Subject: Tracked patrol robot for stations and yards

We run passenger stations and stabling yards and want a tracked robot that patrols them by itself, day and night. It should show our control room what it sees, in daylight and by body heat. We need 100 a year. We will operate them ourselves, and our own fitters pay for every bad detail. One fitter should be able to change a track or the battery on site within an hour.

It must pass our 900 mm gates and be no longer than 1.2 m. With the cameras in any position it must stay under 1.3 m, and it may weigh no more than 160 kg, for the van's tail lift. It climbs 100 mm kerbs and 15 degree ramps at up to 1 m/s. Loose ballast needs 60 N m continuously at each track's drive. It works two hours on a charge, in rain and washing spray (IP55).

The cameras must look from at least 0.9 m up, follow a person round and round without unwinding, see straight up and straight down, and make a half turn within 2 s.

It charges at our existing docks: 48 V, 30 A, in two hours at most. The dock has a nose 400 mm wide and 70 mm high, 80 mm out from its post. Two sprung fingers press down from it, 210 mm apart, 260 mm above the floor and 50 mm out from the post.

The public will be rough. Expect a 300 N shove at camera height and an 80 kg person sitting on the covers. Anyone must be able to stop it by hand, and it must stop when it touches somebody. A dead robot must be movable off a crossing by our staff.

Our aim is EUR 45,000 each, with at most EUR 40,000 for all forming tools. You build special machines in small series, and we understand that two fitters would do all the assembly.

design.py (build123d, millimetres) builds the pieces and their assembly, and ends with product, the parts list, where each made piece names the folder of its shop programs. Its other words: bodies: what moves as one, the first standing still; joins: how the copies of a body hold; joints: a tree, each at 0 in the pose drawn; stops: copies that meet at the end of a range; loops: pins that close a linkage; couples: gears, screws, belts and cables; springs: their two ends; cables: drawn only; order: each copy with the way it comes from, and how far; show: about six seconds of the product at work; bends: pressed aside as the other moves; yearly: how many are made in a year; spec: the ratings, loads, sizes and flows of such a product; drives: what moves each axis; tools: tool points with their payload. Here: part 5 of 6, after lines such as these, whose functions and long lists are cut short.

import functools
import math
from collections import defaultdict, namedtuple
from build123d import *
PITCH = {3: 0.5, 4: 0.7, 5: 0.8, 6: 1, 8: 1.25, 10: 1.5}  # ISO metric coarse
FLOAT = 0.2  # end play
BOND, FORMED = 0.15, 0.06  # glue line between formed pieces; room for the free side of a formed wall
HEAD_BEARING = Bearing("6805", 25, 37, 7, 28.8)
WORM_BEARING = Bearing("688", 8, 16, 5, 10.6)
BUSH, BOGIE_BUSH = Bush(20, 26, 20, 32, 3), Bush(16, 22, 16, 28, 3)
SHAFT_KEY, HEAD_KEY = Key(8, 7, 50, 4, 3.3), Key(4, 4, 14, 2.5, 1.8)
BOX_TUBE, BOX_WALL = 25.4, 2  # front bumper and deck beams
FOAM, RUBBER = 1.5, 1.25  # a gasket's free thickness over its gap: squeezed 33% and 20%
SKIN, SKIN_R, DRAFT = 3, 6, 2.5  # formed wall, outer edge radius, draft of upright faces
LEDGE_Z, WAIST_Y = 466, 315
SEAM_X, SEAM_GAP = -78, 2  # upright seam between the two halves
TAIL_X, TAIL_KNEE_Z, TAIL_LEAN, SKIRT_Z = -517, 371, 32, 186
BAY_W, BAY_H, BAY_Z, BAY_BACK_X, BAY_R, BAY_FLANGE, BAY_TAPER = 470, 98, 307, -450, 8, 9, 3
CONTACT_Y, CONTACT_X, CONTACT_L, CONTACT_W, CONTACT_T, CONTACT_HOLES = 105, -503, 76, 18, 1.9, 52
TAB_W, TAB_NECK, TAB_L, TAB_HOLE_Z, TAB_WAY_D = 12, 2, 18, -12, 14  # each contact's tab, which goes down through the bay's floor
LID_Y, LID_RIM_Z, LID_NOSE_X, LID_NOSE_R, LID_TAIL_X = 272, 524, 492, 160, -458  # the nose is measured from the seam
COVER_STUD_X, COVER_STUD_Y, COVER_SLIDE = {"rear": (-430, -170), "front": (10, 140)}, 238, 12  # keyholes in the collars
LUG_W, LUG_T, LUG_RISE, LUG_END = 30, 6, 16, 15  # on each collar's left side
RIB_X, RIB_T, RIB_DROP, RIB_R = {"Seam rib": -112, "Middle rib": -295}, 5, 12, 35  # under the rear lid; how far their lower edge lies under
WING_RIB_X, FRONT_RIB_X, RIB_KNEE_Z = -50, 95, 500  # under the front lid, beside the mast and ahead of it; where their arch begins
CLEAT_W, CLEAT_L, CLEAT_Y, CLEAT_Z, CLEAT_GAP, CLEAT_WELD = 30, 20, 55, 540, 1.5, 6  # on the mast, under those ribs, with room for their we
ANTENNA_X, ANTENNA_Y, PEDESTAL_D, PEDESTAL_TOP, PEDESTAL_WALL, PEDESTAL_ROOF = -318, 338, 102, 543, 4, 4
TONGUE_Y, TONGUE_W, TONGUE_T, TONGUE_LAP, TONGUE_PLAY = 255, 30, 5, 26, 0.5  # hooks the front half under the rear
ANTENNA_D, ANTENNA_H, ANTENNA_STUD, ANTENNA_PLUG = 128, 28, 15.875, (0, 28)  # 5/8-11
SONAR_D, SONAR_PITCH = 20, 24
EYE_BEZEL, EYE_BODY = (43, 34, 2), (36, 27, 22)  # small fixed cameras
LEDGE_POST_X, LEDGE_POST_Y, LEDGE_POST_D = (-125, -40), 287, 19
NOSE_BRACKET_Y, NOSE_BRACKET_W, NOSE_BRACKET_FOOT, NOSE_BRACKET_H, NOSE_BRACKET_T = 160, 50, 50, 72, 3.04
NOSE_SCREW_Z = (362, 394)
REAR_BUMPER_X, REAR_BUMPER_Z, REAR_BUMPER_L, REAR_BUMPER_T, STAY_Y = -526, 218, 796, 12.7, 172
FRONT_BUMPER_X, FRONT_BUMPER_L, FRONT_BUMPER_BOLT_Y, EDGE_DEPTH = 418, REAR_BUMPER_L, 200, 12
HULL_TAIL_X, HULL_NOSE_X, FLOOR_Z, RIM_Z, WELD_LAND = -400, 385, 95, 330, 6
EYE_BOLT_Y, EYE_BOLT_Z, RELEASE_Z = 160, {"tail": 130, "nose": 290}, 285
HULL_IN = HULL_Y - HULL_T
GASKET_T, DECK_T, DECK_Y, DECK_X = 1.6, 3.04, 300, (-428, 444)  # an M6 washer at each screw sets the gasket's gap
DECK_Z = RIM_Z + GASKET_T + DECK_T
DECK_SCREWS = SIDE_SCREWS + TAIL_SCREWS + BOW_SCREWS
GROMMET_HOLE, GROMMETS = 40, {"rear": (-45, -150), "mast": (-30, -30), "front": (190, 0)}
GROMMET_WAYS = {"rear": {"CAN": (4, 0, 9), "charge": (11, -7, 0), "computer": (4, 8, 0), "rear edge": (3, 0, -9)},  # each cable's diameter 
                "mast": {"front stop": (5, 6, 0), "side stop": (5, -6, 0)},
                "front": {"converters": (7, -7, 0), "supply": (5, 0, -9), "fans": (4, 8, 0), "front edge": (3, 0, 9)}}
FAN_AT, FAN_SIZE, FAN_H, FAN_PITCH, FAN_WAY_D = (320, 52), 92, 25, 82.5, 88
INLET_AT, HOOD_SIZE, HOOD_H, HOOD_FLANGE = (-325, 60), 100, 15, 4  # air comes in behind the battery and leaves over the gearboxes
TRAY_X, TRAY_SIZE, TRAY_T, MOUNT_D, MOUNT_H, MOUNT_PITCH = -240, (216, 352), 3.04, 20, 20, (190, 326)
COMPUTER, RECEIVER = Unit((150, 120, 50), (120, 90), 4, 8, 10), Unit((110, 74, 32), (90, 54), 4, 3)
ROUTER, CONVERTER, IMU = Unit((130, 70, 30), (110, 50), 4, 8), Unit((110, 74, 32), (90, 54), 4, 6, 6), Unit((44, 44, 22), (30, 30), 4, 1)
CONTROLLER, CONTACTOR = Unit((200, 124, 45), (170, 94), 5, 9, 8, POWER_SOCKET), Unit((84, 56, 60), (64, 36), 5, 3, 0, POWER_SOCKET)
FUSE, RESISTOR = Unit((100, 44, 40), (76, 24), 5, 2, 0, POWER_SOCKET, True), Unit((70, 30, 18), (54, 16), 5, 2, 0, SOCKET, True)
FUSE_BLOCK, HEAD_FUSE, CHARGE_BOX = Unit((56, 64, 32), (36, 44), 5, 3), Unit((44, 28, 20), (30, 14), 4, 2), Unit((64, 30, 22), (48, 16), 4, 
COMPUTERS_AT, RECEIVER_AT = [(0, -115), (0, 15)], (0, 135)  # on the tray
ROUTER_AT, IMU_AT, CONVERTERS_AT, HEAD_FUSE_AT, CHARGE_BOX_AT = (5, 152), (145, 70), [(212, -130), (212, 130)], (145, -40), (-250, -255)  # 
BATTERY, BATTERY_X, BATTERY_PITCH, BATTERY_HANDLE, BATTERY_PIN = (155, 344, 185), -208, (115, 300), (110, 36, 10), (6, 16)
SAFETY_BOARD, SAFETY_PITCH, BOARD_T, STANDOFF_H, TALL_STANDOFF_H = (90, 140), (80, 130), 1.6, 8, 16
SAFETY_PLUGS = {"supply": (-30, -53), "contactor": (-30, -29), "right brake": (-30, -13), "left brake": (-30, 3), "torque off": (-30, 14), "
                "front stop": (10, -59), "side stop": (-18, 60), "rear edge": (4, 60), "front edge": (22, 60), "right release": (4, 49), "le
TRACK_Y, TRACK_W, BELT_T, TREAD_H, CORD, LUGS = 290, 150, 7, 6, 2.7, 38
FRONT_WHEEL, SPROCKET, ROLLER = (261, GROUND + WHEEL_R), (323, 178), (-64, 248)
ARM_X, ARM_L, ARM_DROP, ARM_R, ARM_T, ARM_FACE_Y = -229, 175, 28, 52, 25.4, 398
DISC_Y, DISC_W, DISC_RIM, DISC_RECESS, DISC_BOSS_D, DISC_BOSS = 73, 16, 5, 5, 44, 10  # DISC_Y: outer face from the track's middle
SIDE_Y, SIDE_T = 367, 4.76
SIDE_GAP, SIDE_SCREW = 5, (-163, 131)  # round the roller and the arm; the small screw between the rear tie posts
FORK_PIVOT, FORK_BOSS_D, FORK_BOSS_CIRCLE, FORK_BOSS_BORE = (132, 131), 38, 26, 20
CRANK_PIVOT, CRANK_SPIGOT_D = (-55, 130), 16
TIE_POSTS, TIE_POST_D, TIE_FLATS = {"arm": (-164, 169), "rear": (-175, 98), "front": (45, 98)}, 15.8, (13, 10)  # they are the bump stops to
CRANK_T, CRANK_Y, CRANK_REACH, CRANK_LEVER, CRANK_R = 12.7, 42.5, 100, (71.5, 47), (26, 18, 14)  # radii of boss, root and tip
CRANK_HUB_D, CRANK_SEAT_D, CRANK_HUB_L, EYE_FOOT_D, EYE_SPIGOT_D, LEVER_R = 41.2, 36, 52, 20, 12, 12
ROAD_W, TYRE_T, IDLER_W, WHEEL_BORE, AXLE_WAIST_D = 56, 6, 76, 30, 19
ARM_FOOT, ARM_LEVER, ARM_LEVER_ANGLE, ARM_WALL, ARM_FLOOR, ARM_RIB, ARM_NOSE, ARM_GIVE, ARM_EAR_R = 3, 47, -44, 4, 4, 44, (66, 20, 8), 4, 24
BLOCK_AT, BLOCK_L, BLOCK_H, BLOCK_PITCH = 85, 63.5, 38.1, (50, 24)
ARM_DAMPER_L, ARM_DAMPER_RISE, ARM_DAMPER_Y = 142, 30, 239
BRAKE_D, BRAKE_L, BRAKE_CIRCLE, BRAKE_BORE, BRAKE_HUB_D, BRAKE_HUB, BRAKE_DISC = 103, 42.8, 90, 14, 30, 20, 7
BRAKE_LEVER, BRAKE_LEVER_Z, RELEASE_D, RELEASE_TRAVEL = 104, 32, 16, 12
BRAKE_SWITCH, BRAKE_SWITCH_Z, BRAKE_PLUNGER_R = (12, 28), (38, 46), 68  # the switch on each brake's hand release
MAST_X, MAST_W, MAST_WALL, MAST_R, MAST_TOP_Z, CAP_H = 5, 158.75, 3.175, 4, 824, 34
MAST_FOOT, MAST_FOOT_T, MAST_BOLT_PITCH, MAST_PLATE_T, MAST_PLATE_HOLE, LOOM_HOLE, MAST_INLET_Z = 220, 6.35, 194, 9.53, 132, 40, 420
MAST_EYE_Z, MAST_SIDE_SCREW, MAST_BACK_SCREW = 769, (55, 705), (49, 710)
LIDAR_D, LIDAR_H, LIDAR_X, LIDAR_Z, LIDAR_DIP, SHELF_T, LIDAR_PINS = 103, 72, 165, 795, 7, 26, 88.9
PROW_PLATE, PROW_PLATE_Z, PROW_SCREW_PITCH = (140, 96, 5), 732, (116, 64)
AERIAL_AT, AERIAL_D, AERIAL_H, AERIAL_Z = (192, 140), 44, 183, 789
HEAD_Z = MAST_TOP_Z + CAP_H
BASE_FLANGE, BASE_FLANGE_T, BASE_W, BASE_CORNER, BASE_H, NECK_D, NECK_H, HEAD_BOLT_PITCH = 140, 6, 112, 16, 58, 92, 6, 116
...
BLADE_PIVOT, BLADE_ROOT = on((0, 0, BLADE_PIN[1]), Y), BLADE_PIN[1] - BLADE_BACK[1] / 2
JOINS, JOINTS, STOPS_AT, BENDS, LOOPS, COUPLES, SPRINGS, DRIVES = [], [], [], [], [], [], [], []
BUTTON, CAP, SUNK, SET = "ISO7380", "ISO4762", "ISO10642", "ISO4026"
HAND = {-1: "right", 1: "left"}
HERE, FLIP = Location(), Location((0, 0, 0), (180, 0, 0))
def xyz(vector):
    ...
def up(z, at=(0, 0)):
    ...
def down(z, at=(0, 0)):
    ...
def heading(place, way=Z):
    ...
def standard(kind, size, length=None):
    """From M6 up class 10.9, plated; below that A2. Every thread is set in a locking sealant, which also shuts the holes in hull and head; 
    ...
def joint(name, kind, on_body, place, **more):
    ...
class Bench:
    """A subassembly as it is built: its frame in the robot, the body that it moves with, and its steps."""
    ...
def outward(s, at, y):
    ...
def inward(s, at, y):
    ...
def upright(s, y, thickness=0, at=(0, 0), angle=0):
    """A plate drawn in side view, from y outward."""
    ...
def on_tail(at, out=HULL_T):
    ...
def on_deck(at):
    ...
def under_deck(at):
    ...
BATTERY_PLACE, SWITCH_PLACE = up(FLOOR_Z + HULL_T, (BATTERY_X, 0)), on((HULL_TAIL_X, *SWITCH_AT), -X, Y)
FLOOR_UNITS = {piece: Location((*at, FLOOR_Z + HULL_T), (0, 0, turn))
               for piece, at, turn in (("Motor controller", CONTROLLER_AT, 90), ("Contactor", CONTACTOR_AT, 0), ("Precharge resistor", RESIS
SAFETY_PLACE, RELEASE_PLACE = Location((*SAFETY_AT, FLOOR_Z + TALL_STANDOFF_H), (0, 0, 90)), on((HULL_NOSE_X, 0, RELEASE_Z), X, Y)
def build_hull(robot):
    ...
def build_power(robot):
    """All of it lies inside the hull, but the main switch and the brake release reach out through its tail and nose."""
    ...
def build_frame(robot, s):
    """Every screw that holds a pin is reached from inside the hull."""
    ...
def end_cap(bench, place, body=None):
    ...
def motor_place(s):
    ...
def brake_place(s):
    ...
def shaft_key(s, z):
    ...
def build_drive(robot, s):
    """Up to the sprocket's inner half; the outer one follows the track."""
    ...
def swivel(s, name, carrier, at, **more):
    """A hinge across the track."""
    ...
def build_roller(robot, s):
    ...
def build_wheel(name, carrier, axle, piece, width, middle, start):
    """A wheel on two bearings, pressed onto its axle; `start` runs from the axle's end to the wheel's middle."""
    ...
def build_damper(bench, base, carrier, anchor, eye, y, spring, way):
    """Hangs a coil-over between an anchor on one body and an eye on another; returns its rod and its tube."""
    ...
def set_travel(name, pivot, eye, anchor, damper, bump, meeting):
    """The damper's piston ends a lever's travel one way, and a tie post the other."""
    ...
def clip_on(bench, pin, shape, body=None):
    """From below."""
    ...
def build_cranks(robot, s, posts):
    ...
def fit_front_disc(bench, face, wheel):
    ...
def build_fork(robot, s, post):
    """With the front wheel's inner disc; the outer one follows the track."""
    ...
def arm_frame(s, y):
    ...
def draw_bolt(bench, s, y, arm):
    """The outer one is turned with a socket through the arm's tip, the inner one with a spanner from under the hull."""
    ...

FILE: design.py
def build_arm(robot, s, posts):
    """The spring swings the idler back into the track; the draw bolts set the idler so that the arm then stands at the floor."""
    arm = swivel(s, "arm", "hull", PIVOT, holds_by="load")
    bench, pin = Bench(arm), outward(s, ARM_EYE, INNER_ARM_Y)
    lever = bench.put("Inner arm", upright(s, INNER_ARM_Y, CRANK_T, PIVOT, ARM_DROP))
    hub = bench.put("Crank hub", arm_frame(s, INNER_ARM_Y), press=lever)
    bench.many("Flanged bush", [inward(s, PIVOT, INNER_ARM_Y), outward(s, PIVOT, INNER_ARM_Y + CRANK_HUB_L)], 25, press=hub)
    bench.put("Arm eye pin", pin, press=lever)
    bench.washered(6, 16, [inward(s, ARM_EYE, INNER_ARM_Y)])
    damper = build_damper(bench, "hull", arm, ARM_ANCHOR, ARM_EYE, s * ARM_DAMPER_Y, "Arm spring", s * Y * 40)
    clip_on(bench, pin, ARM_EYE_PIN)
    bench.put("Cross block", arm_frame(s, ARM_IN_Y) * up(0, (-BLOCK_AT, 0)))
    bench.screws(BUTTON, 6, 25, [arm_frame(s, INNER_ARM_Y) * down(0, p) for p in BLOCK_SCREWS])
    group, idler = build_wheel(f"{HAND[s]} idler", arm, "Idler axle", "Idler", IDLER_W, arm_frame(s, TRACK_Y) * up(0, (-ARM_L, 0)), TRACK_Y - IDLER_AXLE_Y)
    bench.fit(idler[0], group, s * Y * 180)
    draw_bolt(bench, s, DRAW_Y[0], arm)
    robot.fit(arm, bench, s * Y * 200)
    clip_on(robot, outward(s, ARM_ANCHOR, ROOT_Y), ARM_ANCHOR_SHAPE)
    robot.put("Circlip 20", outward(s, PIVOT, ARM_CLIP_Y + 0.05), Z * 130, snap=posts["Arm pin"])
    set_travel(arm, PIVOT, ARM_EYE, ARM_ANCHOR, damper, ARM_GIVE, [lever, posts["buffer"]])
    BENDS.append([posts["buffer"], lever])
    return arm, idler


def build_track(robot, s, posts, drive, inner):
    arm, idler = build_arm(robot, s, posts)
    road, front, roller = build_cranks(robot, s, posts), build_fork(robot, s, posts["front"]), build_roller(robot, s)
    track = robot.copy("Track", upright(s, TRACK_Y))
    robot.step([track], s * Y, in_place="wound")  # with the idler run in, the endless belt has 60 of slack, and its inner lugs are worked over one wheel at a time
    robot.put("Shaft key", shaft_key(s, SPROCKET_KEYS[1]), Z * 20, body=drive)
    outer = robot.put("Sprocket", inward(s, SPROCKET, TRACK_Y + DISC_Y), -Z * 80, body=drive)
    end_cap(robot, outward(s, SPROCKET, HUB_Y[1]), drive)
    twins = [(front, fit_front_disc(robot, outward(s, FRONT_WHEEL, TRACK_Y), front)), roller]
    COUPLES.extend({"follows": wheel, "drive": drive, "between": [tread, outer if k < len(twins) else inner], "belt": track} for k, (wheel, tread) in enumerate((*twins, idler, *road)))

    bench, face = Bench(), SIDE_Y + SIDE_T
    bench.put("Side plate", upright(s, SIDE_Y, SIDE_T))
    bench.put("Fork boss", outward(s, FORK_PIVOT, SIDE_Y - FORK_BOSS_L), -Z * 20)
    bench.screws(BUTTON, 5, 12, [outward(s, FORK_PIVOT, face) * up(0, p) for p in FORK_BOSS_SCREWS])
    bench.screws(BUTTON, 3, 6, [outward(s, SIDE_SCREW, face)])
    robot.fit(f"{HAND[s]} side plate", bench, s * Y * 70)
    end_cap(robot, outward(s, CRANK_PIVOT, face))
    robot.screws(BUTTON, 6, 16, [outward(s, p, face) for p in TIE_POSTS.values()])

    bench = Bench(arm, arm_frame(s, ARM_OUT_Y))
    bench.put("Flanged bush", down(BUSH.flange), Z * 25, press=bench.put("Trailing arm"))
    robot.fit(f"{HAND[s]} trailing arm", bench, s * Y * 40)
    robot.screws(BUTTON, 6, 35, [arm_frame(s, ARM_FACE_Y) * up(0, p) for p in BLOCK_SCREWS], body=arm)
    draw_bolt(robot, s, DRAW_Y[1], arm)

# ---------------------------------------------------------------- deck and mast
MAST_PLACE, TRAY_PLACE = up(MAST_FOOT_Z, (MAST_X, 0)), up(HATCH_Z + MOUNT_H, (TRAY_X, 0))
TRAY_UNITS = [TRAY_PLACE * up(TRAY_T, at) for at in (*COMPUTERS_AT, RECEIVER_AT)]
MAST_EYES = [on((MAST_X, s * MAST_HALF, MAST_EYE_Z), s * Y, X) for s in SIDES]
MAST_CLIPS = [up(0, (MAST_X, 0)) * place for place in CLIP_SCREWS]
STOPS = {where: up(0, (MAST_X, 0)) * place for where, place in STOP_SEATS.items()}
HOOD = [("Filter hood", "hull"), ("Filter mat", "hull")]


def build_mast():
    bench = Bench()
    mast = bench.put("Mast", MAST_PLACE)
    bench.many(standard("CLINCH", 5), [on((PROW_X - MAST_WALL, y, z), -X) for y, z in PROW_SCREWS], 10, [Z * 200], press=mast)
    bench.put("Mast foot", up(DECK_Z, (MAST_X, 0)), -Z * 20, weld=mast)
    bench.put("Mast top", up(MAST_TOP_Z - MAST_PLATE_T, (MAST_X, 0)), weld=mast)
    for s in SIDES:
        for at, along in (((WING_RIB_X, s * MAST_HALF), s * X), ((MAST_X + MAST_HALF, s * CLEAT_Y), -Y)):
            bench.put("Mast cleat", on((*at, CLEAT_Z - MAST_FOOT_T), Z, along), Y * 20, weld=mast)
    for place in MAST_CLIPS:  # through the open foot
        bench.put("Loom clip", place * down(-MAST_WALL), Z * 30, [-Z * 400])
        bench.bolts(BUTTON, 4, 12, [place], MAST_WALL + P_CLIP_TAB)
    for where, place in STOPS.items():
        head = joint(f"{where} stop button", "slide", "hull", place * down(STOP_RISE), range=[0, STOP_TRAVEL])
        bench.unit([("Stop button body", "hull"), ("Stop button head", head)], place)
        bench.put("Stop button nut", place * up(2 - MAST_WALL), -Z * 30, [-Z * 400])
        bench.put("Stop button contacts", place, -Z * 30, [-Z * 400])
    bench.put("Mast grommet", on((MAST_X - MAST_HALF, 0, MAST_INLET_Z), X), -Z * 20, snap=mast)
    return bench, mast


def lay_gasket(robot, piece, z, screws):
    robot.put(piece, up(z - (FOAM - 1) * GASKET_T / 2))
    robot.many(standard("ISO7089", 6), [up(z, p) for p in screws], 10)


def build_deck(robot):
    bench = Bench()
    deck = bench.put("Deck", up(DECK_Z - DECK_T))
    bench.many(standard("CLINCH", 5), [under_deck(p) for p in HATCH_SCREWS], press=deck)
    for end, at in GROMMETS.items():
        bench.put(f"{end.title()} cable entry", up(DECK_Z - DECK_T, at), Z * 20, snap=deck)
    group, mast = build_mast()
    bench.fit("mast", group, Z * 40)
    bench.many("Deck beam", [down(DECK_Z - DECK_T - BOX_TUBE / 2, (MAST_X + s * MAST_BOLT_PITCH / 2, 0)) for s in SIDES])
    bench.bolts(CAP, 8, 25, [under_deck(p) * up(BOX_WALL) for p in MAST_BOLTS], MAST_FOOT_T + DECK_T + BOX_WALL, 50)
    bench.bolts(CAP, 8, 16, [under_deck(p) * up(BOX_WALL) for p in BEAM_END_BOLTS], DECK_T + BOX_WALL, 45)
    for piece, (_, at) in DECK_UNITS.items():
        bench.put(piece, on_deck(at))
    bench.screws(BUTTON, 4, 10, [under_deck(p) for p in DECK_UNIT_SCREWS])
    for p in FANS:
        bench.unit(HOOD, on_deck(p))
    bench.many("Fan", [under_deck(p) for p in FANS])
    bench.bolts(BUTTON, 4, 40, [up(DECK_Z + HOOD_FLANGE, p) for p in FAN_SCREWS], HOOD_FLANGE + DECK_T + FAN_H)
    bench.many("Ledge post", [on_deck(p) for p in LEDGE_POSTS])
    bench.many("Ledge prop", [on_deck(p) for p in PROPS])
    bench.screws(BUTTON, 6, 12, [under_deck(p) for p in LEDGE_POSTS + PROPS])
    for s in SIDES:
        frame = up(0, (0, s * NOSE_BRACKET_Y))
        bracket = bench.put("Nose bracket", frame)
        bench.many(standard("CLINCH", 5), [frame * spot(NOSE, y=0, z=z) * down(-SKIN - NOSE_BRACKET_T) for z in NOSE_SCREW_Z], 10, press=bracket)
    bench.bolts(BUTTON, 5, 16, [up(DECK_Z + NOSE_BRACKET_T, p) for p in BRACKET_BOLTS], DECK_T + NOSE_BRACKET_T)
    lay_gasket(robot, "Deck gasket", RIM_Z, DECK_SCREWS)
    robot.fit("deck", bench, Z * 80)
    robot.screws(BUTTON, 5, 12, [on_deck(p) for p in DECK_SCREWS])
    return mast


def build_hatch(robot):
    """The battery goes in and out through the hatch, which lifts off with the computers on it."""
    robot.put("Battery", BATTERY_PLACE, Z * 300)
    robot.screws(BUTTON, 6, 12, [down(FLOOR_Z, p) for p in BATTERY_SCREWS])
    bench = Bench()
    bench.put("Tray", TRAY_PLACE)
    for piece, place in zip(("Navigation computer", "Video computer", "Satellite receiver"), TRAY_UNITS):
        bench.put(piece, place)
    bench.screws(BUTTON, 4, 10, [TRAY_PLACE * down(0, p) for p in TRAY_UNIT_SCREWS])
    hatch = Bench()
    hatch.put("Hatch", up(HATCH_Z - DECK_T))
    for p in INLETS:
        hatch.unit(HOOD, up(HATCH_Z, p))
    hatch.bolts(BUTTON, 4, 16, [up(HATCH_Z + HOOD_FLANGE, p) for p in INLET_SCREWS], HOOD_FLANGE + DECK_T)
    hatch.many("Rubber mount", [up(HATCH_Z, p) for p in TRAY_MOUNTS])
    for p in TRAY_MOUNTS:
        hatch.unit([("Bonded seal ring", "hull"), ("Bonded seal lip", "hull")], down(HATCH_Z - DECK_T, p), Z * 10)
    hatch.screws(BUTTON, 6, 10, [down(HATCH_Z - DECK_T - BONDED_T, p) for p in TRAY_MOUNTS])
    hatch.fit("tray", bench, Z * 40)
    hatch.screws(BUTTON, 6, 8, [TRAY_PLACE * up(TRAY_T, p) for p in corners(MOUNT_PITCH)])
    lay_gasket(robot, "Hatch gasket", DECK_Z, HATCH_SCREWS)
    robot.fit("hatch", hatch, Z * 150)
    robot.screws(BUTTON, 5, 12, [up(HATCH_Z, p) for p in HATCH_SCREWS])


# ---------------------------------------------------------------- shells and bumpers
ANTENNAS = [Location((ANTENNA_X, s * ANTENNA_Y, PEDESTAL_TOP), (0, 0, 90 - 90 * s)) for s in SIDES]
REAR_EDGE, FRONT_EDGE = on((REAR_BUMPER_X - REAR_BUMPER_T, 0, REAR_BUMPER_Z), -X, Z), on((FRONT_BUMPER_X + BOX_TUBE, 0, DECK_Z + BOX_TUBE / 2), X, Z)
RISER_PLUG = up(LIDAR_Z + 7, (PROW_X + RISER_AT, 0))
TERMINALS = [p * on((0, TAB_Y + CONTACT_T, TAB_HOLE_Z), Y, -s * X) for s, p in zip(SIDES, CONTACTS)]  # both leads leave toward the middle


def build_contacts(bench):
    """Two screws on washers only hold each contact; a third clamps its terminal to the bare tab."""
    washer, nut, thickness = standard("ISO7089", 5), standard("ISO10511", 5), WASHERS[5][2]
    seats = [p * up(CONTACT_T, (s * CONTACT_HOLES / 2, 0)) for p in CONTACTS for s in SIDES]
    bench.many("Charging contact", CONTACTS, TAB_L + 3, [-X * 60])
    bench.screws(BUTTON, 5, 16, seats)
    under = [p * down(-CONTACT_T - SKIN - 1.5 * FORMED) for p in seats]
    bench.many(washer, under, 14)
    bench.many(nut, [p * up(thickness) for p in under], 14)
    bench.many("Ring terminal", TERMINALS, 10)
    bench.many(washer, [p * up(TERMINAL_RING[2]) for p in TERMINALS], 10)
    bench.bolts(BUTTON, 5, 12, [p * up(TERMINAL_RING[2] + thickness) for p in TERMINALS], thickness + TERMINAL_RING[2] + CONTACT_T)


def build_shell(half):
    """The shells are a roof: what passes their seam runs off the sealed deck, between sealed units."""
    bench, name = Bench(), half.title()
    shell = bench.put(f"{name} shell")
    bench.many("Sonar", SONARS[half], 30, glue=shell)
    if half == "rear":
        bench.many("Tail lamp", TAIL_LAMPS, glue=shell)
        bench.put("Small camera", DOCK_CAMERA, glue=bench.put("Dock block", DOCK_CAMERA, glue=shell))
        bay = bench.put("Bay", BAY_FRAME, glue=shell)
        build_contacts(bench)
        for s, place in zip(SIDES, ANTENNAS):
            post = Bench(frame=place)
            pedestal = post.put("Pedestal", up(LEDGE_Z - PEDESTAL_TOP))
            post.put("Antenna")
            post.put("Antenna bolt", down(-PEDESTAL_ROOF), Z * 100)
            bench.fit(f"{HAND[s]} antenna", post, Z * 40)
            JOINS.append([pedestal, shell, "glue"])
    else:
        bench.many("Head lamp", HEAD_LAMPS, glue=shell)
        bench.many("Seam tongue", [up(LEDGE_Z - SKIN - BOND, (SEAM_X, s * TONGUE_Y)) for s in SIDES], -20, glue=shell)
        bench.many("Loudspeaker", [p * down(-SKIN) for p in SPEAKERS], glue=shell)
        bench.put("Microphone", MICROPHONE * down(-SKIN), glue=shell)
    studs = [up(LEDGE_Z, p) for p in cover_studs(half)]
    bench.many("Cover stud", studs)
    bench.many("Large washer M6", [p * down(-SKIN) for p in studs], 10)
    bench.many(standard("ISO4035", 6), [p * down(-SKIN - LARGE_WASHERS[6][2]) for p in studs], 10)
    return bench


def build_cover(robot, half, *way):
    """Lid and collar come off as one, so that every lead is plugged in after its shell is on."""
    bench, name, x = Bench(), half.title(), LEDGE_POST_X[half == "front"]
    collar = bench.put(f"{name} collar", LID_FRAME[half])
    bench.put("Cover lug", up(LEDGE_Z, (x, collar_side(half, x))), Y * 20, glue=collar)
    if half == "rear":
        bench.put("Tail plate", on((TAIL_PLATE_X, 0, LID_RIM_Z), X, Y), -Z * 40, glue=collar)
        ribs = [bench.put(rib, on((at - RIB_T / 2, 0, LID_RIM_Z), X, Y), Y * 80, glue=collar) for rib, at in RIB_X.items()]
    else:
        ribs = [bench.put("Wing rib", on((WING_RIB_X - s * RIB_T / 2, 0, LID_RIM_Z), s * X, s * Y), Y * 80, glue=collar) for s in SIDES]
        ribs.append(bench.put("Front rib", on((FRONT_RIB_X - RIB_T / 2, 0, LID_RIM_Z), X, Y), Y * 80, glue=collar))
    bench.put(f"{name} lid", LID_FRAME[half], Z * 60, glue=[collar, *ribs])
    robot.fit(f"{half} cover", bench, COVER_OFF[half] * COVER_SLIDE, way)
    ledge_screw(robot, (x, LEDGE_POST_Y), LUG_T, 25)


def ledge_screw(robot, at, rise, length):
    robot.put(standard("ISO7089", 10), up(LEDGE_Z + rise, at), Z * 10)
    robot.screws(BUTTON, 10, length, [up(LEDGE_Z + rise + WASHERS[10][2], at)])


def build_outside(robot, mast):
    robot.fit("rear shell", build_shell("rear"), -X * 45, [Z * 400])  # it comes down behind the mast's rear stop button
    ledge_screw(robot, LEDGE_POSTS[0], 0, 20)
    robot.washered(6, 16, BAY_SCREWS)
    robot.fit("front shell", build_shell("front"), X * 560)
    robot.screws(BUTTON, 5, 12, NOSE_SCREWS)
    build_cover(robot, "rear", Z * 9, -X * 40, Z * 150)
    build_cover(robot, "front", Z * 9, X * 600)
    rear = robot.put("Rear bumper", REAR_EDGE * up(-REAR_BUMPER_T))
    robot.screws(SUNK, 6, 25, [REAR_EDGE * up(0, (0, s * STAY_Y)) for s in SIDES])
    front = robot.put("Front bumper", on_deck((FRONT_BUMPER_X + BOX_TUBE / 2, 0)) * up(BOX_TUBE / 2), X * 40)
    robot.bolts(CAP, 6, 16, [up(DECK_Z + BOX_WALL, p) for p in FRONT_BUMPER_BOLTS], BOX_WALL + DECK_T, 45)
    robot.put("Rear safety edge", REAR_EDGE, glue=rear)
    robot.put("Front safety edge", FRONT_EDGE, glue=front)
    robot.many("Tube plug", [FRONT_EDGE * on((0, s * FRONT_BUMPER_L / 2, -BOX_TUBE / 2), s * Y, X) for s in SIDES], press=front)
    robot.many("Small camera", MAST_EYES, 30, glue=mast)

    bench = Bench()
    bracket = bench.put("Lidar bracket")
    bench.put("Small camera", PROW_EYE, glue=bracket)
    bench.put("Riser plug", RISER_PLUG, press=bracket)
    bench.unit([("Lidar", "hull"), ("Lidar window", "hull")], LIDAR)
    bench.put("Lidar screw", LIDAR * down(-LIDAR_SCREW_DEEP))
    bench.put("Aerial", AERIAL)
    bench.put("Aerial nut", AERIAL * down(-AERIAL_SEAT))
    robot.fit("lidar", bench, X * 60)
    robot.screws(BUTTON, 5, 12, [on((PROW_X + PROW_PLATE[2], y, z), X) for y, z in PROW_SCREWS])


# ---------------------------------------------------------------- camera head
BASE, BODY = up(HEAD_Z, (MAST_X, 0)), up(BODY_Z, (MAST_X, 0))
TILTED = Location((MAST_X, 0, TILT_Z), (0, TILT_POSE, 0))
CAMERAS = {s: TILTED * up(0, (0, s * CAMERA_Y)) for s in SIDES}
WORMS = {"pan": BODY * PAN_DRIVE * up(0, (WORM_CENTRES, 0)), "tilt": BODY * TILT_DRIVE * up(0, (WORM_CENTRES, 0))}
SLIP_RING = up(SPINDLE_Z + SPINDLE_L, (MAST_X, 0))
HEAD_BOARD_PLACE = BODY * on((BODY_X[0] - SEAL_T - COVER_T + STANDOFF_H, 0, HEAD_BOARD_Z), X, Y)


def across(x):
    """A cover or cap at x, with its z forward."""
    return on((x, 0, 0), X, Y)


def build_worm_drive(body, axis, wheel_body, speed, pose=0):
    """Puts the stepper, its worm and the wheel into the head's body; returns the place of the wheel's hub."""
    frame, turn = WORMS[axis], Location((0, 0, 0), (0, 0, -WHEEL_TEETH * pose))
    rotor = joint(f"{axis} worm", "hinge", "pan", frame)
    bench = Bench("pan", frame)
    carrier = bench.put("Worm carrier")
    rings = bench.bearing(WORM_BEARING, up(WORM_JOURNAL - WORM_BEARING.width), rotor, "pan", carrier, way=Z * 60)
    worm = bench.put("Worm", turn * up(WORM_Z), Z * 60, body=rotor, press=rings[0])
    bench.put("Thrust washer", up(WORM_HUB_END + FLOAT / 2), Z * 20)  # thrust toward the motor ends on its front cover, not on its bearings
    motor = bench.unit([("Stepper", "pan"), ("Stepper shaft", rotor, turn.inverse())], down(STEPPER_AT), -Z * 30)
    bench.screws(SUNK, 3, 8, [down(CARRIER_FACE, p) for p in STEPPER_SCREWS])
    bench.screws(SET, 3, 4, [turn * on((0, 0.5 - STEPPER_SHAFT_D / 2 - 4, WORM_SCREW_Z), -Y)], body=rotor)
    face, lift = on((-WORM_CENTRES, CARRIER_W / 2, 0), Y, Z), FORK_T * (axis == "pan")
    if lift:
        bench.put("Slip ring fork", face)
    bench.put("Home switch", face * up(lift))
    bench.screws(CAP, 3, 8 if lift else 6, [face * up(lift + BOARD_T, p) for p in FORK_SCREWS])
    body.fit(f"{axis} drive", bench, X * 120)
    body.screws(SUNK, 4, {"pan": 12, "tilt": 25}[axis], [frame * on((CARRIER_BACK + {"pan": BODY_WALL, "tilt": BODY_H - TILT_H - CARRIER_X}[axis], 0, z), X) for z in CARRIER_SCREW_Z])
    length = GEAR_HUBS[axis].steps[-1][1]
    gear = frame * on((-WORM_CENTRES, GEAR_W / 2 - length, 0), Y, X) * Location((0, 0, 0), (0, 0, -pose))
    bench, seat = Bench(wheel_body, gear), length - GEAR_L
    hub = bench.put(f"{axis.title()} hub")
    strip = bench.put("Tolerance ring", up(seat + SLIP_LAND + FLOAT / 4), -Z * 30, press=hub)
    wheel = bench.put(f"{axis.title()} wheel", up(seat), -Z * 30, press=strip)
    bench.put(f"Circlip {SLIP_BORE}", down(seat - 0.05), Z * 20, snap=hub)
    way = [heading(gear, Z * 0.5), [heading(frame, -X * 5), -X * 100]] if axis == "pan" else [heading(gear, -X * 5), [-X * 100]]
    body.fit(f"{axis} wheel", bench, *way)
    COUPLES.append({"follows": rotor, "drive": axis, "ratio": -WHEEL_TEETH, "between": [worm, wheel]})
    DRIVES.append({"joint": axis, "by": motor, "rated": 3, "peak": 3.6, "speed": speed})  # 0.3 N m at 1.2 A x 50 x 0.25 when slow, a quarter of it at full speed
    return gear


def build_camera(robot, s, kind):
    frame, hand = CAMERAS[s], HAND[s].title()
    outboard, back, front = frame * (FLIP if s > 0 else HERE), frame * across(CAMERA_X[0] - SEAL_T), frame * across(CAMERA_X[1] + SEAL_T)
    bench = Bench("tilt", outboard)
    housing = bench.put("Camera housing")
    bench.put("Tilt dowel", on((TILT_STOP_R, CAMERA_W / 2 - CAMERA_INBOARD_WALL, 0), Y), Z * 20, press=housing)
    robot.fit(f"{kind} housing", bench, s * Y * 20)
    robot.screws(CAP, 3, 10, [outboard * on((x, CAMERA_W / 2 - CAMERA_INBOARD_WALL, z), -Y) for x, z in TILT_SCREWS], [heading(frame, X * 120)], "tilt")
    robot.put("Cable bush", outboard * on((0, CAMERA_W / 2 - CAMERA_INBOARD_WALL, 0), -Y), Z * 10, [heading(frame, X * 120)], "tilt", press=housing)
    robot.put("Blanking plug", outboard * on((0, 1.5 - CAMERA_OUT, 0), -Y), Z * 15, body="tilt", press=housing)

    bench = Bench("tilt")
    bench.put("Camera cap", back)
    bench.put("Camera gasket", back * up((1 - RUBBER) * SEAL_T / 2))
    bench.put("Camera sled", frame, X * 20)
    bench.screws(CAP, 3, 6, [back * up(CAP_PAD[2] + SLED_T, p) for p in SLED_CAP_SCREWS])
    bench.put(f"{kind.title()} camera", frame)
    bench.screws(BUTTON, 3, 6, [frame * down(SLED_Z - SLED_T, (x, 0)) for x in SLED_SCREW_X])
    robot.fit(f"{kind} camera", bench, heading(frame, -X * 200))
    robot.screws(SUNK, 3, 12, [back * down(-CAP_PLATE_T, p) for p in CAMERA_SCREWS], body="tilt")

    bench = Bench("tilt", front)
    bezel = bench.put(f"{kind.title()} bezel")
    bench.put("Camera gasket", up(-(1 + RUBBER) * SEAL_T / 2), -Z * 20)
    bench.put(f"{kind.title()} window", up(BEZEL_T - WINDOW_T, (0, WINDOW_Z)), glue=bezel)
    if kind == "zoom":
        pivot = Location((*WIPER_AT, 0), (0, 0, WIPER_PARK))
        wiper = joint("wiper", "hinge", "tilt", front * pivot, range=[-WIPER_SWEEP, 0])
        motor = bench.unit([("Wiper motor", "tilt"), ("Wiper shaft", wiper)], pivot * Location((0, 0, 0), (0, 0, -90)), -Z * 30)
        JOINS.append([motor[0], bezel, "glue"])
        DRIVES.append({"joint": wiper, "by": motor, "rated": 0.1, "peak": 0.3, "speed": 180})
    robot.fit(f"{kind} bezel", bench, heading(frame, X * 60))
    robot.screws(SUNK, 3, 16, [front * up(BEZEL_T, p) for p in CAMERA_SCREWS], body="tilt")
    if kind == "zoom":
        bench, nut = Bench(wiper, front * pivot * up(BEZEL_T + WIPER_GAP)), standard("ISO4035", 4)
        robot.put(nut, bench.frame * up(-NUTS["ISO4035"][4][1]), Z * 10, body=wiper)
        leaf, tip = bench.put("Wiper arm"), up(0, (WIPER_L, 0))
        blade = joint("wiper blade", "hinge", wiper, bench.frame * tip * BLADE_PIVOT, slack=True)
        clip, *_ = bench.unit([("Wiper clip", wiper), ("Wiper backing", blade), ("Wiper blade", blade)], tip, X * 15)
        JOINS.append([clip, leaf, "snap"])
        robot.fit("wiper arm", bench, heading(frame, X * 20))
        robot.put(nut, bench.frame * up(WIPER_T), Z * 10, body=wiper)
    robot.put(f"{hand} sunshade", frame, Z * 30 + s * Y * 3, body="tilt")
    robot.screws(BUTTON, 3, 6, [frame * on((x, s * (CAMERA_OUT + SHADE_T), 0), s * Y) for x in SHADE_SCREW_X], body="tilt")

def build_head(robot):
    joint("pan", "hinge", "hull", BODY)
    joint("tilt", "hinge", "pan", on(TILTED.position, Y), range=[-90 - TILT_POSE, 90 - TILT_POSE])
    body = Bench("pan")
    shell = body.put("Head body", BODY)
    body.bearing(HEAD_BEARING, BODY * up(PAN_BEARING_Z[1]), "hull", "pan", shell, way=-Z * 50)
    body.put("Pan spacer", BODY * up(PAN_BEARING_Z[0] + HEAD_BEARING.width), -Z * 40)
    body.bearing(HEAD_BEARING, BODY * up(PAN_BEARING_Z[0]), "hull", "pan", shell, way=-Z * 30)
    body.put("Pan seal", BODY, -Z * 20, press=shell)
    body.put("Wave washer", BODY * up(PAN_SEAT), Z * 3, [-X * 100], "hull")
    gear = build_worm_drive(body, "tilt", "tilt", 60, TILT_POSE)
    build_worm_drive(body, "pan", "hull", 120)
    clip = body.put("Circlip 20", BODY * up(PAN_WHEEL_Z[1] + 0.05), -X * 100, body="hull")  # it lies on the wheel's hub, and is opened from behind as the spindle comes through
    bench = Bench("tilt", TILTED * on((0, -TILT_HALF, 0), Y, X))
    shaft = bench.put("Tilt shaft")
    bench.put("Head key", on((0, HEAD_KEY.seat - HEAD_BEARING.bore / 2, TILT_KEY_Z), -Y, Z), Z * 10)
    body.fit("tilt shaft", bench, Y * 130)
    for s in SIDES:
        cheek = BODY * on((0, s * BODY_W / 2, TILT_H), -s * Y)
        body.bearing(HEAD_BEARING, cheek * up(TILT_SEAT - HEAD_BEARING.width), "tilt", "pan", shell, shaft, -Z * 30)
        body.put("Circlip 25", cheek * down(TILT_SEAT - HEAD_BEARING.width - 0.05), Z * 20, body="tilt", snap=shaft)
        body.put("Tilt seal", cheek, -Z * 20, press=shell)
    body.screws(SET, 4, 4, [gear * on((0, -HEAD_BEARING.bore / 2 - 4, GEAR_SCREW_Z), -Y)], [X * 80], "tilt")

    head = Bench()
    head.put("Head base", BASE)
    spindle = head.put("Spindle", up(SPINDLE_Z, (MAST_X, 0)), -Z * 140)
    head.screws(CAP, 4, 12, [down(SPINDLE_Z, (MAST_X + x, y)) for x, y in SPINDLE_SCREWS])
    head.put("Head key", on((MAST_X, PAN_GEAR_BORE / 2 - HEAD_KEY.seat, SPINDLE_Z + SPINDLE_KEY_Z), Y, Z), Z * 10)
    stator, _ = head.unit([("Slip ring", "hull"), ("Slip ring rotor", "pan")], SLIP_RING)
    JOINS.extend([[stator, spindle, "glue"], [clip, spindle, "snap"]])
    head.fit("head body", body, Z * 80)
    head.body = "pan"

    cover = Bench("pan", BODY * across(BODY_X[0] - SEAL_T - COVER_T))
    plate = cover.put("Rear cover")
    cover.many("Standoff", [up(0, p) for p in HEAD_STANDOFFS], -20, press=plate)
    cover.put("Head board", up(STANDOFF_H, (0, HEAD_BOARD_Z)))
    cover.screws(BUTTON, 3, 6, [up(STANDOFF_H + BOARD_T, p) for p in HEAD_STANDOFFS])
    for x, way in ((BODY_X[0] - SEAL_T, -1), (BODY_X[1], 1)):
        head.put("Cover gasket", BODY * across(x - (FOAM - 1) * SEAL_T / 2), Z * 20 * way)
        head.many(standard("ISO7089", 4), [BODY * across(x) * up(0, p) for p in COVER_SCREWS], 10 * way)
    head.fit("head board", cover, -X * 60)
    head.screws(BUTTON, 3, 8, [cover.frame * down(0, p) for p in COVER_SCREWS])
    head.put("Front cover", BODY * across(BODY_X[1] + SEAL_T))
    head.screws(BUTTON, 3, 8, [BODY * across(BODY_X[1] + SEAL_T + COVER_T) * up(0, p) for p in COVER_SCREWS])

    robot.put("Mast cap", up(MAST_TOP_Z, (MAST_X, 0)))
    robot.fit("head", head, Z * 60)
    robot.screws(CAP, 6, 50, [BASE * up(BASE_FLANGE_T, p) for p in HEAD_BOLTS])
    build_camera(robot, -1, "zoom")
    build_camera(robot, 1, "thermal")


def build_robot():
    robot = Bench()
    build_hull(robot)
    posts = [build_frame(robot, s) for s in SIDES]
    build_power(robot)
    for s, side in zip(SIDES, posts):
        build_track(robot, s, side, *build_drive(robot, s))
    mast = build_deck(robot)
    build_hatch(robot)
    build_outside(robot, mast)
    build_head(robot)
    return robot.steps


ORDER = build_robot()


# ================================================================ cables
CABLES, BEND_RADII = [], 3.3


def cable(d, start, *way, finish="black rubber", ends=("hull", "hull")):
    """From a socket, round the corners of its way, to another socket. A corner is a point, or a body and a point."""
    *between, end = way
    radius, middle = BEND_RADII * d, [(p[0], Vector(p[1])) if isinstance(p[0], str) else (ends[0], Vector(p)) for p in map(tuple, between)]

    def lead(socket, toward):
        """The first corner; it lies further out where the cable turns back."""
        corner = socket.position + heading(socket, Z * (radius + 0.5))
        back = (corner - toward).dot(heading(socket)) / ((corner - toward).length or 1)
        return corner + heading(socket, Z * 2 * radius * max(0, back))

    near = [p for _, p in middle] or [socket.position + heading(socket, Z * radius) for socket in (end, start)]
    stops = [(ends[0], start.position), (ends[0], lead(start, near[0])), *middle, (ends[1], lead(end, near[-1])), (ends[1], end.position)]
    points = [[ends[0], xyz(start.position), xyz(heading(start))]]
    for (_, a), (body, b), (_, c) in zip(stops, stops[1:], stops[2:]):
        coming, going = (b - a).normalized(), (c - b).normalized()
        reach = radius * tan(coming.get_angle(going) / 2)
        if reach > 0.1:
            points += [[body, xyz(b - coming * reach), xyz(coming)], [body, xyz(b + going * reach), xyz(going)]]
    CABLES.append({"d": d, "finish": finish, "through": [*points, [ends[1], xyz(end.position), xyz(-heading(end))]]})


def overhead(d, start, end, z, *plan, **more):
    """Between two sockets that look up, along the loom at height z."""
    a, b = start.position, end.position
    cable(d, start, *[(*p, z) for p in [(a.X, a.Y), *plan, (b.X, b.Y)]], end, **more)


def over(socket, z):
    return socket.position.X, socket.position.Y, z


def behind(place, depth, at=(0, 0)):
    return place * down(-depth, at)


def ports(unit, place):
    return [place * p for p in sockets(unit)]


NAVIGATION, VIDEO, SATELLITE = [ports(unit, place) for unit, place in zip((COMPUTER, COMPUTER, RECEIVER), TRAY_UNITS)]
NETWORK, RAIL_24, RAIL_12 = ports(ROUTER, on_deck(ROUTER_AT)), *[ports(CONVERTER, on_deck(at)) for at in CONVERTERS_AT]
DRIVER, RELAY, PRECHARGE = [ports(unit, place) for unit, place in zip((CONTROLLER, CONTACTOR, RESISTOR), FLOOR_UNITS.values())]
FUSED, TAPPED = [ports(unit, on_tail(at)) for unit, at in TAIL_UNITS.values()]
HEAD_FEED, CHARGER = ports(HEAD_FUSE, on_deck(HEAD_FUSE_AT)), ports(CHARGE_BOX, on_deck(CHARGE_BOX_AT))
PACK, ISOLATOR = {name: BATTERY_PLACE * p for name, p in BATTERY_SOCKETS.items()}, [SWITCH_PLACE * p for p in SWITCH_SOCKETS]
SAFETY = {name: SAFETY_PLACE * up(BOARD_T, at) for name, at in SAFETY_PLUGS.items()}
HEAD = {name: HEAD_BOARD_PLACE * up(BOARD_T, at) for name, at in HEAD_PLUGS.items()}
AISLE_X, LANE_Y, SPINE_Z, GUTTER_X = BATTERY_X - BATTERY[0] / 2 - 20, HULL_IN - 10.5, 288, BAY_BACK_X + 13  # behind the battery, beside it, between the motors, behind the deck
MAIN_D, MOTOR_CABLE_D, CROSSING = 10.5, 14, (-40, -20)  # 25 mm2; 4 x 6 mm2; where the thin cables pass between the thick ones
RED, GREY_CORD, YELLOW = [{"finish": f"{colour} rubber"} for colour in ("red", "grey", "yellow")]


def entry(end, name, *heights):
    """A cable's diameter, and corners over and under its way through the deck."""
    (x, y), (d, dx, dy) = GROMMETS[end], GROMMET_WAYS[end][name]
    return d, *[(x + dx, y + dy, z) for z in heights]


def lug(socket):
    """A second, thin lead on a power terminal."""
    return socket * up(0, (-8, 0))


def wire_power():
    top, (x, y, _) = PACK["minus"].position.Z, ISOLATOR[1].position
    cable(MAIN_D, PACK["plus"], FUSED[1], **RED)
    cable(MAIN_D, FUSED[0], ISOLATOR[0], **RED)
    cable(MAIN_D, ISOLATOR[1], (x, y, 195), (AISLE_X, y + 50, 195), (AISLE_X, LANE_Y, 195), (RELAY[1].position.X, LANE_Y, 262), RELAY[1], **RED)
    overhead(MAIN_D, RELAY[2], DRIVER[7], 226, **RED)
    cable(MAIN_D, PACK["minus"], over(DRIVER[6], top), DRIVER[6])
    cable(4, PACK["data"], over(DRIVER[4], top), DRIVER[4], **GREY_CORD)
    x, y, z = PRECHARGE[1].position
    cable(3, PRECHARGE[0], (-33, y, 205), over(lug(RELAY[2]), 205), lug(RELAY[2]), **RED)
    cable(3, PRECHARGE[1], (x + 11, y, z + 24), (-26, y + 8, z + 24), (-26, y + 8, 212), over(lug(RELAY[1]), 212), lug(RELAY[1]), **RED)
    (x, _, _), y = lug(ISOLATOR[1]).position, TAPPED[2].position.Y
    cable(5, lug(ISOLATOR[1]), (x, y, 215), (-335, y, 215), TAPPED[2], **RED)
    cable(5, PACK["tap"], TAPPED[0])
    d, under, above = entry("front", "converters", SPINE_Z, 410)
    cable(d, TAPPED[1], (AISLE_X, LANE_Y, 278), (-105, LANE_Y, 278), (-40, 0, SPINE_Z), under, above, over(RAIL_24[0], 410), RAIL_24[0])
    for s, power, encoder in ((-1, DRIVER[1], DRIVER[0]), (1, DRIVER[8], DRIVER[5])):
        phases, signals = [motor_place(s) * socket for socket in MOTOR_SOCKETS]
        cable(MOTOR_CABLE_D, power, phases, finish="orange rubber")
        cable(5, encoder, over(encoder, signals.position.Z), signals, **GREY_CORD)
    for s, terminal, port in zip(SIDES, TERMINALS, CHARGER):
        barrel, high = terminal * on((TERMINAL_L, 0, TERMINAL_AXIS), X), 386.5 + 3 * s
        _, y, z = (barrel * up(17)).position
        cable(5, barrel, (GUTTER_X, y, z), (GUTTER_X, y, high), (-390, -206, high), (-275, -206, high), over(port, high), port, **(RED if s > 0 else {}))
    d, *way = entry("rear", "charge", 405, top)
    cable(d, CHARGER[2], over(CHARGER[2], 405), *way, PACK["charge"])
    d, *way = entry("rear", "CAN", 442, 230)
    cable(d, NAVIGATION[0], over(NAVIGATION[0], 442), *way, over(DRIVER[3], 230), DRIVER[3], **GREY_CORD)
    right, left = [on((x - FAN_SIZE / 2, y, DECK_Z - DECK_T - FAN_H + 5), -X, Y) for x, y in FANS]
    d, *way = entry("front", "fans", 400, 298)
    cable(d, RAIL_24[3], over(RAIL_24[3], 400), *way, right)
    cable(3, right * up(0, (30, 0)), left * up(0, (-30, 0)))


def wire_safety():
    def to_board(name, z):
        return over(SAFETY[name], z), SAFETY[name]

    overhead(4, RELAY[0], SAFETY["contactor"], 240)
    overhead(3, SAFETY["torque off"], DRIVER[2], 200, **YELLOW)
    d, *way = entry("front", "supply", 395, 258)
    cable(d, RAIL_24[2], over(RAIL_24[2], 395), *way, (*CROSSING, 258), *to_board("supply", 258))
    d, *way = entry("rear", "computer", 438, 215)
    cable(d, NAVIGATION[4], over(NAVIGATION[4], 438), *way, *to_board("computer", 215), **GREY_CORD)
    for s, hand in HAND.items():
        brake = brake_place(s)
        overhead(3, brake * on((0, BRAKE_D / 2, BRAKE_L / 2), Y), SAFETY[f"{hand} brake"], 314 + 2 * s)
        switch, z = brake * up(BRAKE_SWITCH_Z[1], (0, -BRAKE_PLUNGER_R)), 234 + 12 * s
        cable(3, switch, over(switch * up(10.4), z), *to_board(f"{hand} release", z), **YELLOW)
        stem, y = brake * down(BRAKE_LEVER_Z - YOKE_W / 2, (0, -BRAKE_LEVER)), brake.position.Y
        way = [("hull", p) for p in ((310, 15 * s, RELEASE_Z), (310, 15 * s, stem.position.Z), (200, y, stem.position.Z))]
        cable(4, behind(RELEASE_PLACE, RELEASE_DEEP, (2 * s, 0)), *way, stem, ends=("brake release", f"{hand} brake lever"))  # Bowden cable
    for (where, place), z in zip(STOPS.items(), (250, 268)):
        end = behind(place, STOP_DEEP, (5, 0))
        d, *way = entry("mast", f"{where} stop", end.position.Z, z)
        cable(d, end, *way, *to_board(f"{where} stop", z), **YELLOW)
    # the right and back buttons lie in series with the left one
    side, right, onward, back = [behind(STOPS[where], STOP_DEEP, (x, 0)) for where, x in (("side", -5), ("right", 5), ("right", -5), ("back", 5))]
    cable(5, side, (side.position.X, 0, side.position.Z - 6), right, **YELLOW)
    cable(5, onward, back, **YELLOW)
    edge, (d, *way) = FRONT_EDGE * on((-BOX_TUBE / 2, -290, 3), -X), entry("front", "front edge", 368, 274)
    cable(d, edge, (388, 286, edge.position.Z - 10.4), (388, 286, 368), (290, 9, 368), *way, (*CROSSING, 274), *to_board("front edge", 274), **YELLOW)
    edge, (d, *way) = REAR_EDGE * on((-BOX_TUBE / 2, 200, 3), -X), entry("rear", "rear edge", 382, 200)
    x, y, _ = edge.position
    cable(d, edge, (x, y, SKIRT_Z - 8), (GUTTER_X, y, SKIRT_Z - 8), (GUTTER_X, y, 382), (-340, 212, 382), (-115, 212, 382), (-115, way[0][1], 382), *way, *to_board("rear edge", 200), **YELLOW)


def wire_deck():
    blue = {"finish": "blue rubber"}
    overhead(6, RAIL_24[1], RAIL_12[0], 400)
    overhead(5, RAIL_12[1], NAVIGATION[7], 445, (150, -100), (-120, -100))
    overhead(5, RAIL_12[2], VIDEO[7], 450, (150, 96), (-120, 96))
    overhead(4, RAIL_12[3], NETWORK[7], 405, (200, 150))
    overhead(5, RAIL_12[4], HEAD_FEED[1], 418)
    overhead(5, NETWORK[0], NAVIGATION[6], 456, (-130, 100), (-130, -130), **blue)
    overhead(5, NETWORK[1], VIDEO[6], 443, (-140, 104), **blue)
    overhead(4, SATELLITE[1], NAVIGATION[2], 456, **GREY_CORD)
    overhead(4, ports(IMU, on_deck(IMU_AT))[0], NAVIGATION[5], 450, (130, -108), (-110, -108), **GREY_CORD)
    for s, antenna, port in zip(SIDES, ANTENNAS, SATELLITE[::2]):
        y = s * (ANTENNA_Y + 20)
        cable(4, behind(antenna, 14, ANTENNA_PLUG), (ANTENNA_X, y, LEDGE_Z + 10), (ANTENNA_X, y, 432), (ANTENNA_X - 8, s * 200, 432), (ANTENNA_X - 8, 60, 432), over(port, 432), port)
    right_flank, right_tail, left_flank, left_tail = SONARS["rear"]
    wire_sonars(NAVIGATION[1], 447, [(-330, -230)], [right_flank, right_tail, left_tail, left_flank], [[], [(-440, -240, 385), (-440, 240, 385)], []])
    right_flank, right_nose, left_flank, left_nose = SONARS["front"]
    wire_sonars(NAVIGATION[3], 443, [(-150, -230), (150, -230)], [right_flank, right_nose, left_nose, left_flank], [[], [(335, -150, 425), (335, 150, 425)], []])
    for s, tail, head in zip(SIDES, TAIL_LAMPS, HEAD_LAMPS):
        detour = [(160, -190, 394), (160, 205, 394)] if s > 0 else [(160, -205, 394)]
        cable(3, RAIL_24[4], over(RAIL_24[4], 394), *detour, (-200, s * 225, 394), (-400, s * 225, 394), (-460, s * 340, 340), behind(tail, 12))
        cable(3, RAIL_24[5], over(RAIL_24[5], 408), (300, s * 240, 408), behind(head, 12))
    cable(3, VIDEO[0], over(VIDEO[0], 437), (-440, -20, 430), behind(DOCK_CAMERA, EYE_BODY[2]))
    for port, ends, z, depth in ((VIDEO[1], SPEAKERS, 455, SKIN + 16), (VIDEO[2], [MICROPHONE], 450, SKIN + 4.5)):
        for end in ends:
            cable(3, port, over(port, z), (-120, 88, z), (120, 88, z), (310, end.position.Y, 432), behind(end, depth), **GREY_CORD)


def wire_sonars(port, z, plan, sonars, ways):
    """One bus, from head to head."""
    heads = [[behind(sonar, SONAR_DEEP, (k * SONAR_PITCH / 2, 0)) for k in SIDES] for sonar in sonars]
    cable(3, port, over(port, z), *[(*p, z) for p in plan], heads[0][0], **GREY_CORD)
    for a, b, way in zip(heads, heads[1:], ways):
        cable(3, a[1], *way, b[0], **GREY_CORD)


def wire_mast():
    rear_clip, front_clip, back_clip = [place * down(-MAST_WALL) * up(P_CLIP_D / 2 + 1.5, (P_CLIP_REACH, 0)) for place in MAST_CLIPS]
    lanes = iter([(0, 0), *ring(20, 8)])

    def rise(port, z, clip, dx, dy):
        """From a socket through the mast's grommet, and up to a loom clip."""
        (y, lift), side = next(lanes), [(port.position.X - 30, 112, z), (-125, 112, z)] if port.position.X > -MAST_W else []
        return over(port, z), *side, (-125, y, MAST_INLET_Z + lift), (-35, y, MAST_INLET_Z + lift), (-35, y, MAST_INLET_Z + 60), (clip.position.X + dx, clip.position.Y + dy, 660)

    for d, port, z, at, finish in ((5, HEAD_FEED[0], 430, (3.6, 0), "black"), (4, NETWORK[2], 424, (0, 4.1), "blue"), (4, NETWORK[3], 418, (0, -4.1), "blue"), (3, NETWORK[4], 414, (-4.6, 0), "grey")):
        way, end = rise(port, z, back_clip, *at), behind(SLIP_RING, SLIP_RING_L, at)
        cable(d, port, *way, (*way[-1][:2], 735), over(end, MAST_TOP_Z), end, finish=f"{finish} rubber")
    way_x, shelf = PROW_X + RISER_AT, LIDAR_Z + 22
    way = rise(NETWORK[5], 410, front_clip, 4, 0)
    cable(5, NETWORK[5], *way, (*way[-1][:2], PROW_WAY_Z), (way[-1][0], -3, PROW_WAY_Z), (way_x, -3, PROW_WAY_Z), LIDAR * LIDAR_GLAND, finish="blue rubber")
    way = rise(NETWORK[6], 406, front_clip, -3, 3)
    cable(3, NETWORK[6], *way, (*way[-1][:2], PROW_WAY_Z), (way[-1][0], 4, PROW_WAY_Z), (way_x, 4, PROW_WAY_Z), (way_x, 4, shelf), (way_x, 60, shelf), AERIAL * on((-AERIAL_D / 2, 0, 10), -X))
    for port, clip, at, eye in zip(VIDEO[3:], (rear_clip, rear_clip, front_clip), ((0, -3), (0, 3), (-3, -3)), (*MAST_EYES, PROW_EYE)):
        way, end = rise(port, 438, clip, *at), behind(eye, EYE_BODY[2])
        turns = [(*way[-1][:2], 735), (-25, end.position.Y / 2, end.position.Z)] if end.position.Y else [(*way[-1][:2], PROW_WAY_Z + 6), (way[-1][0], 0, PROW_WAY_Z + 6)]
        cable(3, port, *way, *turns, end)


def wire_head():
    def at(x, y, z):
        return (BODY * up(z, (x, y))).position

    pan = {"ends": ("pan", "pan")}
    cable(3, SLIP_RING * up(ROTOR_TOP), at(-16, -10, 79), HEAD["slip ring"], **pan)
    motors = {axis: frame * on((-STEPPER / 2, 0, STEPPER_AT + STEPPER_L - 12), -X) for axis, frame in WORMS.items()}
    cable(2.5, motors["pan"], at(50, -27, 53), at(-15, -27, 53), HEAD["pan motor"], **pan)
    cable(2.5, motors["tilt"], at(50, 0, 85), at(25, -21, 85), HEAD["tilt motor"], **pan)
    for axis, frame in WORMS.items():
        plug = frame * on((-WORM_CENTRES, CARRIER_W / 2, 0), Y, Z) * up(FORK_T * (axis == "pan") + BOARD_T + 5, (-8, 30))
        cable(2, plug, *[at(-14, 0, 86)] * (axis == "pan"), HEAD[f"{axis} home"], **pan)
    for s, kind in zip(SIDES, ("zoom", "thermal")):
        def tilted(x, y, z):
            return "tilt", (TILTED * up(z, (x, y))).position

        y, inboard, z = TILT_WAY_Y + 1.7 * s, s * (CAMERA_Y - 29), s * TILT_LOOP
        loop = [at(-18, y, TILT_H + z), at(TILT_LOOP, y, TILT_H + z), at(TILT_LOOP, y, TILT_H - z), tilted(-25, y, -z), tilted(-25, y, 0)]  # a loose turn round the shaft takes up the tilt
        cable(3, HEAD[kind], *loop, tilted(0, y, 0), tilted(0, inboard, 0), tilted(-50, inboard, 0), tilted(-50, s * CAMERA_Y, 0), CAMERAS[s] * on((MODULE_BACK, 0, 0), -X), ends=("pan", "tilt"))
    camera = CAMERAS[-1]
    way = [(camera * up(z, (x, y))).position for x, y, z in ((-30, WIPER_AT[0], WIPER_AT[1]), (-42, -26, -28), (-42, -26, -10))]
    cable(3, camera * on((CAMERA_X[1] + SEAL_T - 32, *WIPER_AT), -X), *way, camera * on((MODULE_BACK, -12, -10), -X), ends=("tilt", "tilt"))


for wire in (wire_power, wire_safety, wire_deck, wire_mast, wire_head):
    wire()


# ================================================================ the pieces, by material and finish
AL, AL_SHEET, C45 = "aluminium 6061-T6", "aluminium 5052-H32", "steel C45"
GREY, DARK, BLUE, BLACK, WHITE = "#595b62 paint", "#35363b paint", "#1418b4 gloss paint", "#17171a paint", "#ecebe6 paint"
ANODISED, BARE, ZINC = "black anodised", "aluminium", "zinc steel"
MADE = [
    ("ASA", GREY, ["Rear shell", "Front shell", "Dock block"]),
    ("ASA", DARK, ["Rear collar", "Front collar", "Cover lug", "Tail plate", "Pedestal", "Lidar bracket"]),
    ("ASA", BLUE, ["Rear lid", "Front lid"]),
    ("ASA", "black plastic", ["Bay", "Seam tongue", "Seam rib", "Middle rib", "Wing rib", "Front rib"]),
    ("acetal (POM)", "black plastic", ["Bogie shoe"]),
    ("copper", "nickel", ["Charging contact"]),
    (AL_SHEET, BLACK, ["Hull tub", "Hull nose", "Hull tail", "Deck", "Hatch"]),
    (AL_SHEET, BARE, ["Tray", "Nose bracket", "Camera sled", "Slip ring fork"]),
    (AL_SHEET, WHITE, ["Front cover", "Rear cover", "Right sunshade", "Left sunshade"]),
    ("foam", "black foam", ["Deck gasket", "Hatch gasket", "Cover gasket"]),
    ("card", "grey card", ["Housing gasket"]),
    ("rubber EPDM", "black rubber", ["Camera gasket"]),
    ("rubber NR", "black rubber", ["Tyre"]),
    (AL, BLACK, ["Front bumper", "Side plate"]),
    ("aluminium 7075-T6", BLACK, ["Rear bumper"]),
    (AL, DARK, ["Mast", "Mast foot", "Mast top", "Mast cleat"]),
    (AL, "#202124 paint", ["Mast cap"]),
    (AL, BARE, ["Deck beam", "Ledge post", "Ledge prop", "Heel bar", "Worm carrier", "Pan spacer"]),
    (AL, "grey hard anodised", ["Spindle", "Tilt shaft"]),
    (AL, ANODISED, ["Inner plate", "Bumper stay", "Fork boss", "Sprocket", "Front disc", "Roller disc", "Wheel tube", "Wheel spacer", "Road wheel", "Idler", "Front hub",
                    "Fork plate", "Fork hub", "Eye sleeve", "Crank", "Crank hub", "Bogie plate", "Trailing arm", "Inner arm", "Cross block", "Bearing housing", "Zoom bezel", "Thermal bezel"]),
    (AL, WHITE, ["Head base", "Head body", "Camera housing", "Camera cap"]),
    (C45, ZINC, ["Drive shaft", "Road axle", "Tie post", "Pan hub", "Tilt hub"]),
    ("alloy steel 42CrMo4", ZINC, ["Stub axle", "Arm pin", "Crank pin", "Fork pin", "Fork anchor", "Arm anchor", "Bogie pin", "Crank eye pin", "Arm eye pin", "Eye pin", "Front axle", "Idler axle"]),
    ("alloy steel 42CrMo4", "blackened steel", ["End cap"]),  # black zinc flake
    (C45, "blackened steel", ["Bearing spacer", "Gearbox spacer", "Worm"]),
    ("stainless spring steel 301", "blackened steel", ["Wiper arm"]),
    ("phosphor bronze", "bronze", ["Pan wheel", "Tilt wheel"]),
    ("FR4", "green", ["Safety board", "Head board"]),
]


def female(bores):
    return [{"male": False, "d": b.d, "pitch": PITCH[b.d], "from": xyz(b.at), "to": xyz(b.at + b.along * b.depth)} for b in bores]


def thread(male, d, pitch, start, end):
    return [{"male": male, "d": d, "pitch": pitch, "from": [0, 0, start], "to": [0, 0, end]}]


def bought(name, material, finish, grams, threads=(), **more):
    return {"bought": name, "material": material, "finish": finish, "grams": grams, **({"threads": threads} if threads else {}), **more}


def boxed(name, unit, finish, grams):
    return bought(name, "aluminium", finish, grams, female(unit_taps(unit)))


MOTOR = "brushless motor 48 V 1.1 kW, 7.2 N m at 1500 rpm, 18 N m peak, 110 frame, with Hall sensors and 1024-line encoder"
GEARBOX, BRAKE = "worm gearbox size 50, 10:1, hollow output 25", "spring-applied brake 8 N m, 24 V, bore 14, 103 x 42.8, with hand release and its microswitch"
DAMPER, STEPPER_NAME = "coil-over damper, 140 between 8 mm eyes, 30 stroke, with its spring", "stepper motor NEMA 17, 42 x 40, 0.42 N m at 1.7 A, D shaft 5, with plug"
RELEASE_NAME = "key-locked T-handle for two Bowden cables, 12 mm travel, M16 panel thread"
STOP_NAME, SWITCH_NAME = "emergency stop button 22 mm, 40 mm head, twist release, 2 NC", "battery isolator switch 48 V 200 A with key, IP67, with its panel seal"
SLIP_RING_NAME, WIPER_NAME = "capsule slip ring 12.5 mm, 18 ways, 2 A, Ethernet", "wiper gear motor 12 mm, 12 V, 30 rpm, 0.1 N m, sealed D shaft with M4 thread, with end switches"
LIDAR_NAME, UNC_QUARTER, UNC_FIVE_EIGHTHS = "16-channel lidar 103 x 72, 8 W, power over its Ethernet cable", (6.35, 1.27), (ANTENNA_STUD, 2.309)
BLADE_NAME = f"camera wiper blade {BLADE_L} mm with steel backing, pivoted at its middle in a clip for a {WIPER_TIP_W} mm flat arm"
BONDED_SEAL, HOOD_NAME = "bonded seal M6, 6.7 x 11 x 1, nitrile, 400 bar", "filter hood IP55 for a 92 mm fan, with mat and gasket"
BOUGHT = {
    "Track": bought("corded rubber track 150 wide, 50 pitch, 38 links, two rows of drive lugs", "rubber", "black rubber", 4300),
    "Motor case": bought(MOTOR, "steel", "black paint", 7600, female(MOTOR_TAPS)),
    "Motor rotor": bought(MOTOR, "steel", "steel", 2000),
    "Gearbox case": bought(GEARBOX, "aluminium", "#35588c paint", 1900, female(GEARBOX_TAPS)),
    "Gearbox output": bought(GEARBOX, "steel", "steel", 1100),
    "Gearbox input": bought(GEARBOX, "steel", "steel", 500),

    "Brake body": bought(BRAKE, "mild steel S235", ZINC, 1366),
    "Brake lever": bought(BRAKE, "mild steel S235", ZINC, 90),
    "Release body": bought(RELEASE_NAME, "aluminium", BARE, 25, thread(True, RELEASE_D, 1.5, -RELEASE_DEEP, -0.5)),
    "Release handle": bought(RELEASE_NAME, "PA6 on steel", "red plastic", 45),
    "Release nut": bought(RELEASE_NAME, "steel", ZINC, 8, thread(False, RELEASE_D, 1.5, 0, RELEASE_NUT[1])),
    "Brake rotor": bought(BRAKE, "steel hub, aluminium disc with linings", "black linings", 144),
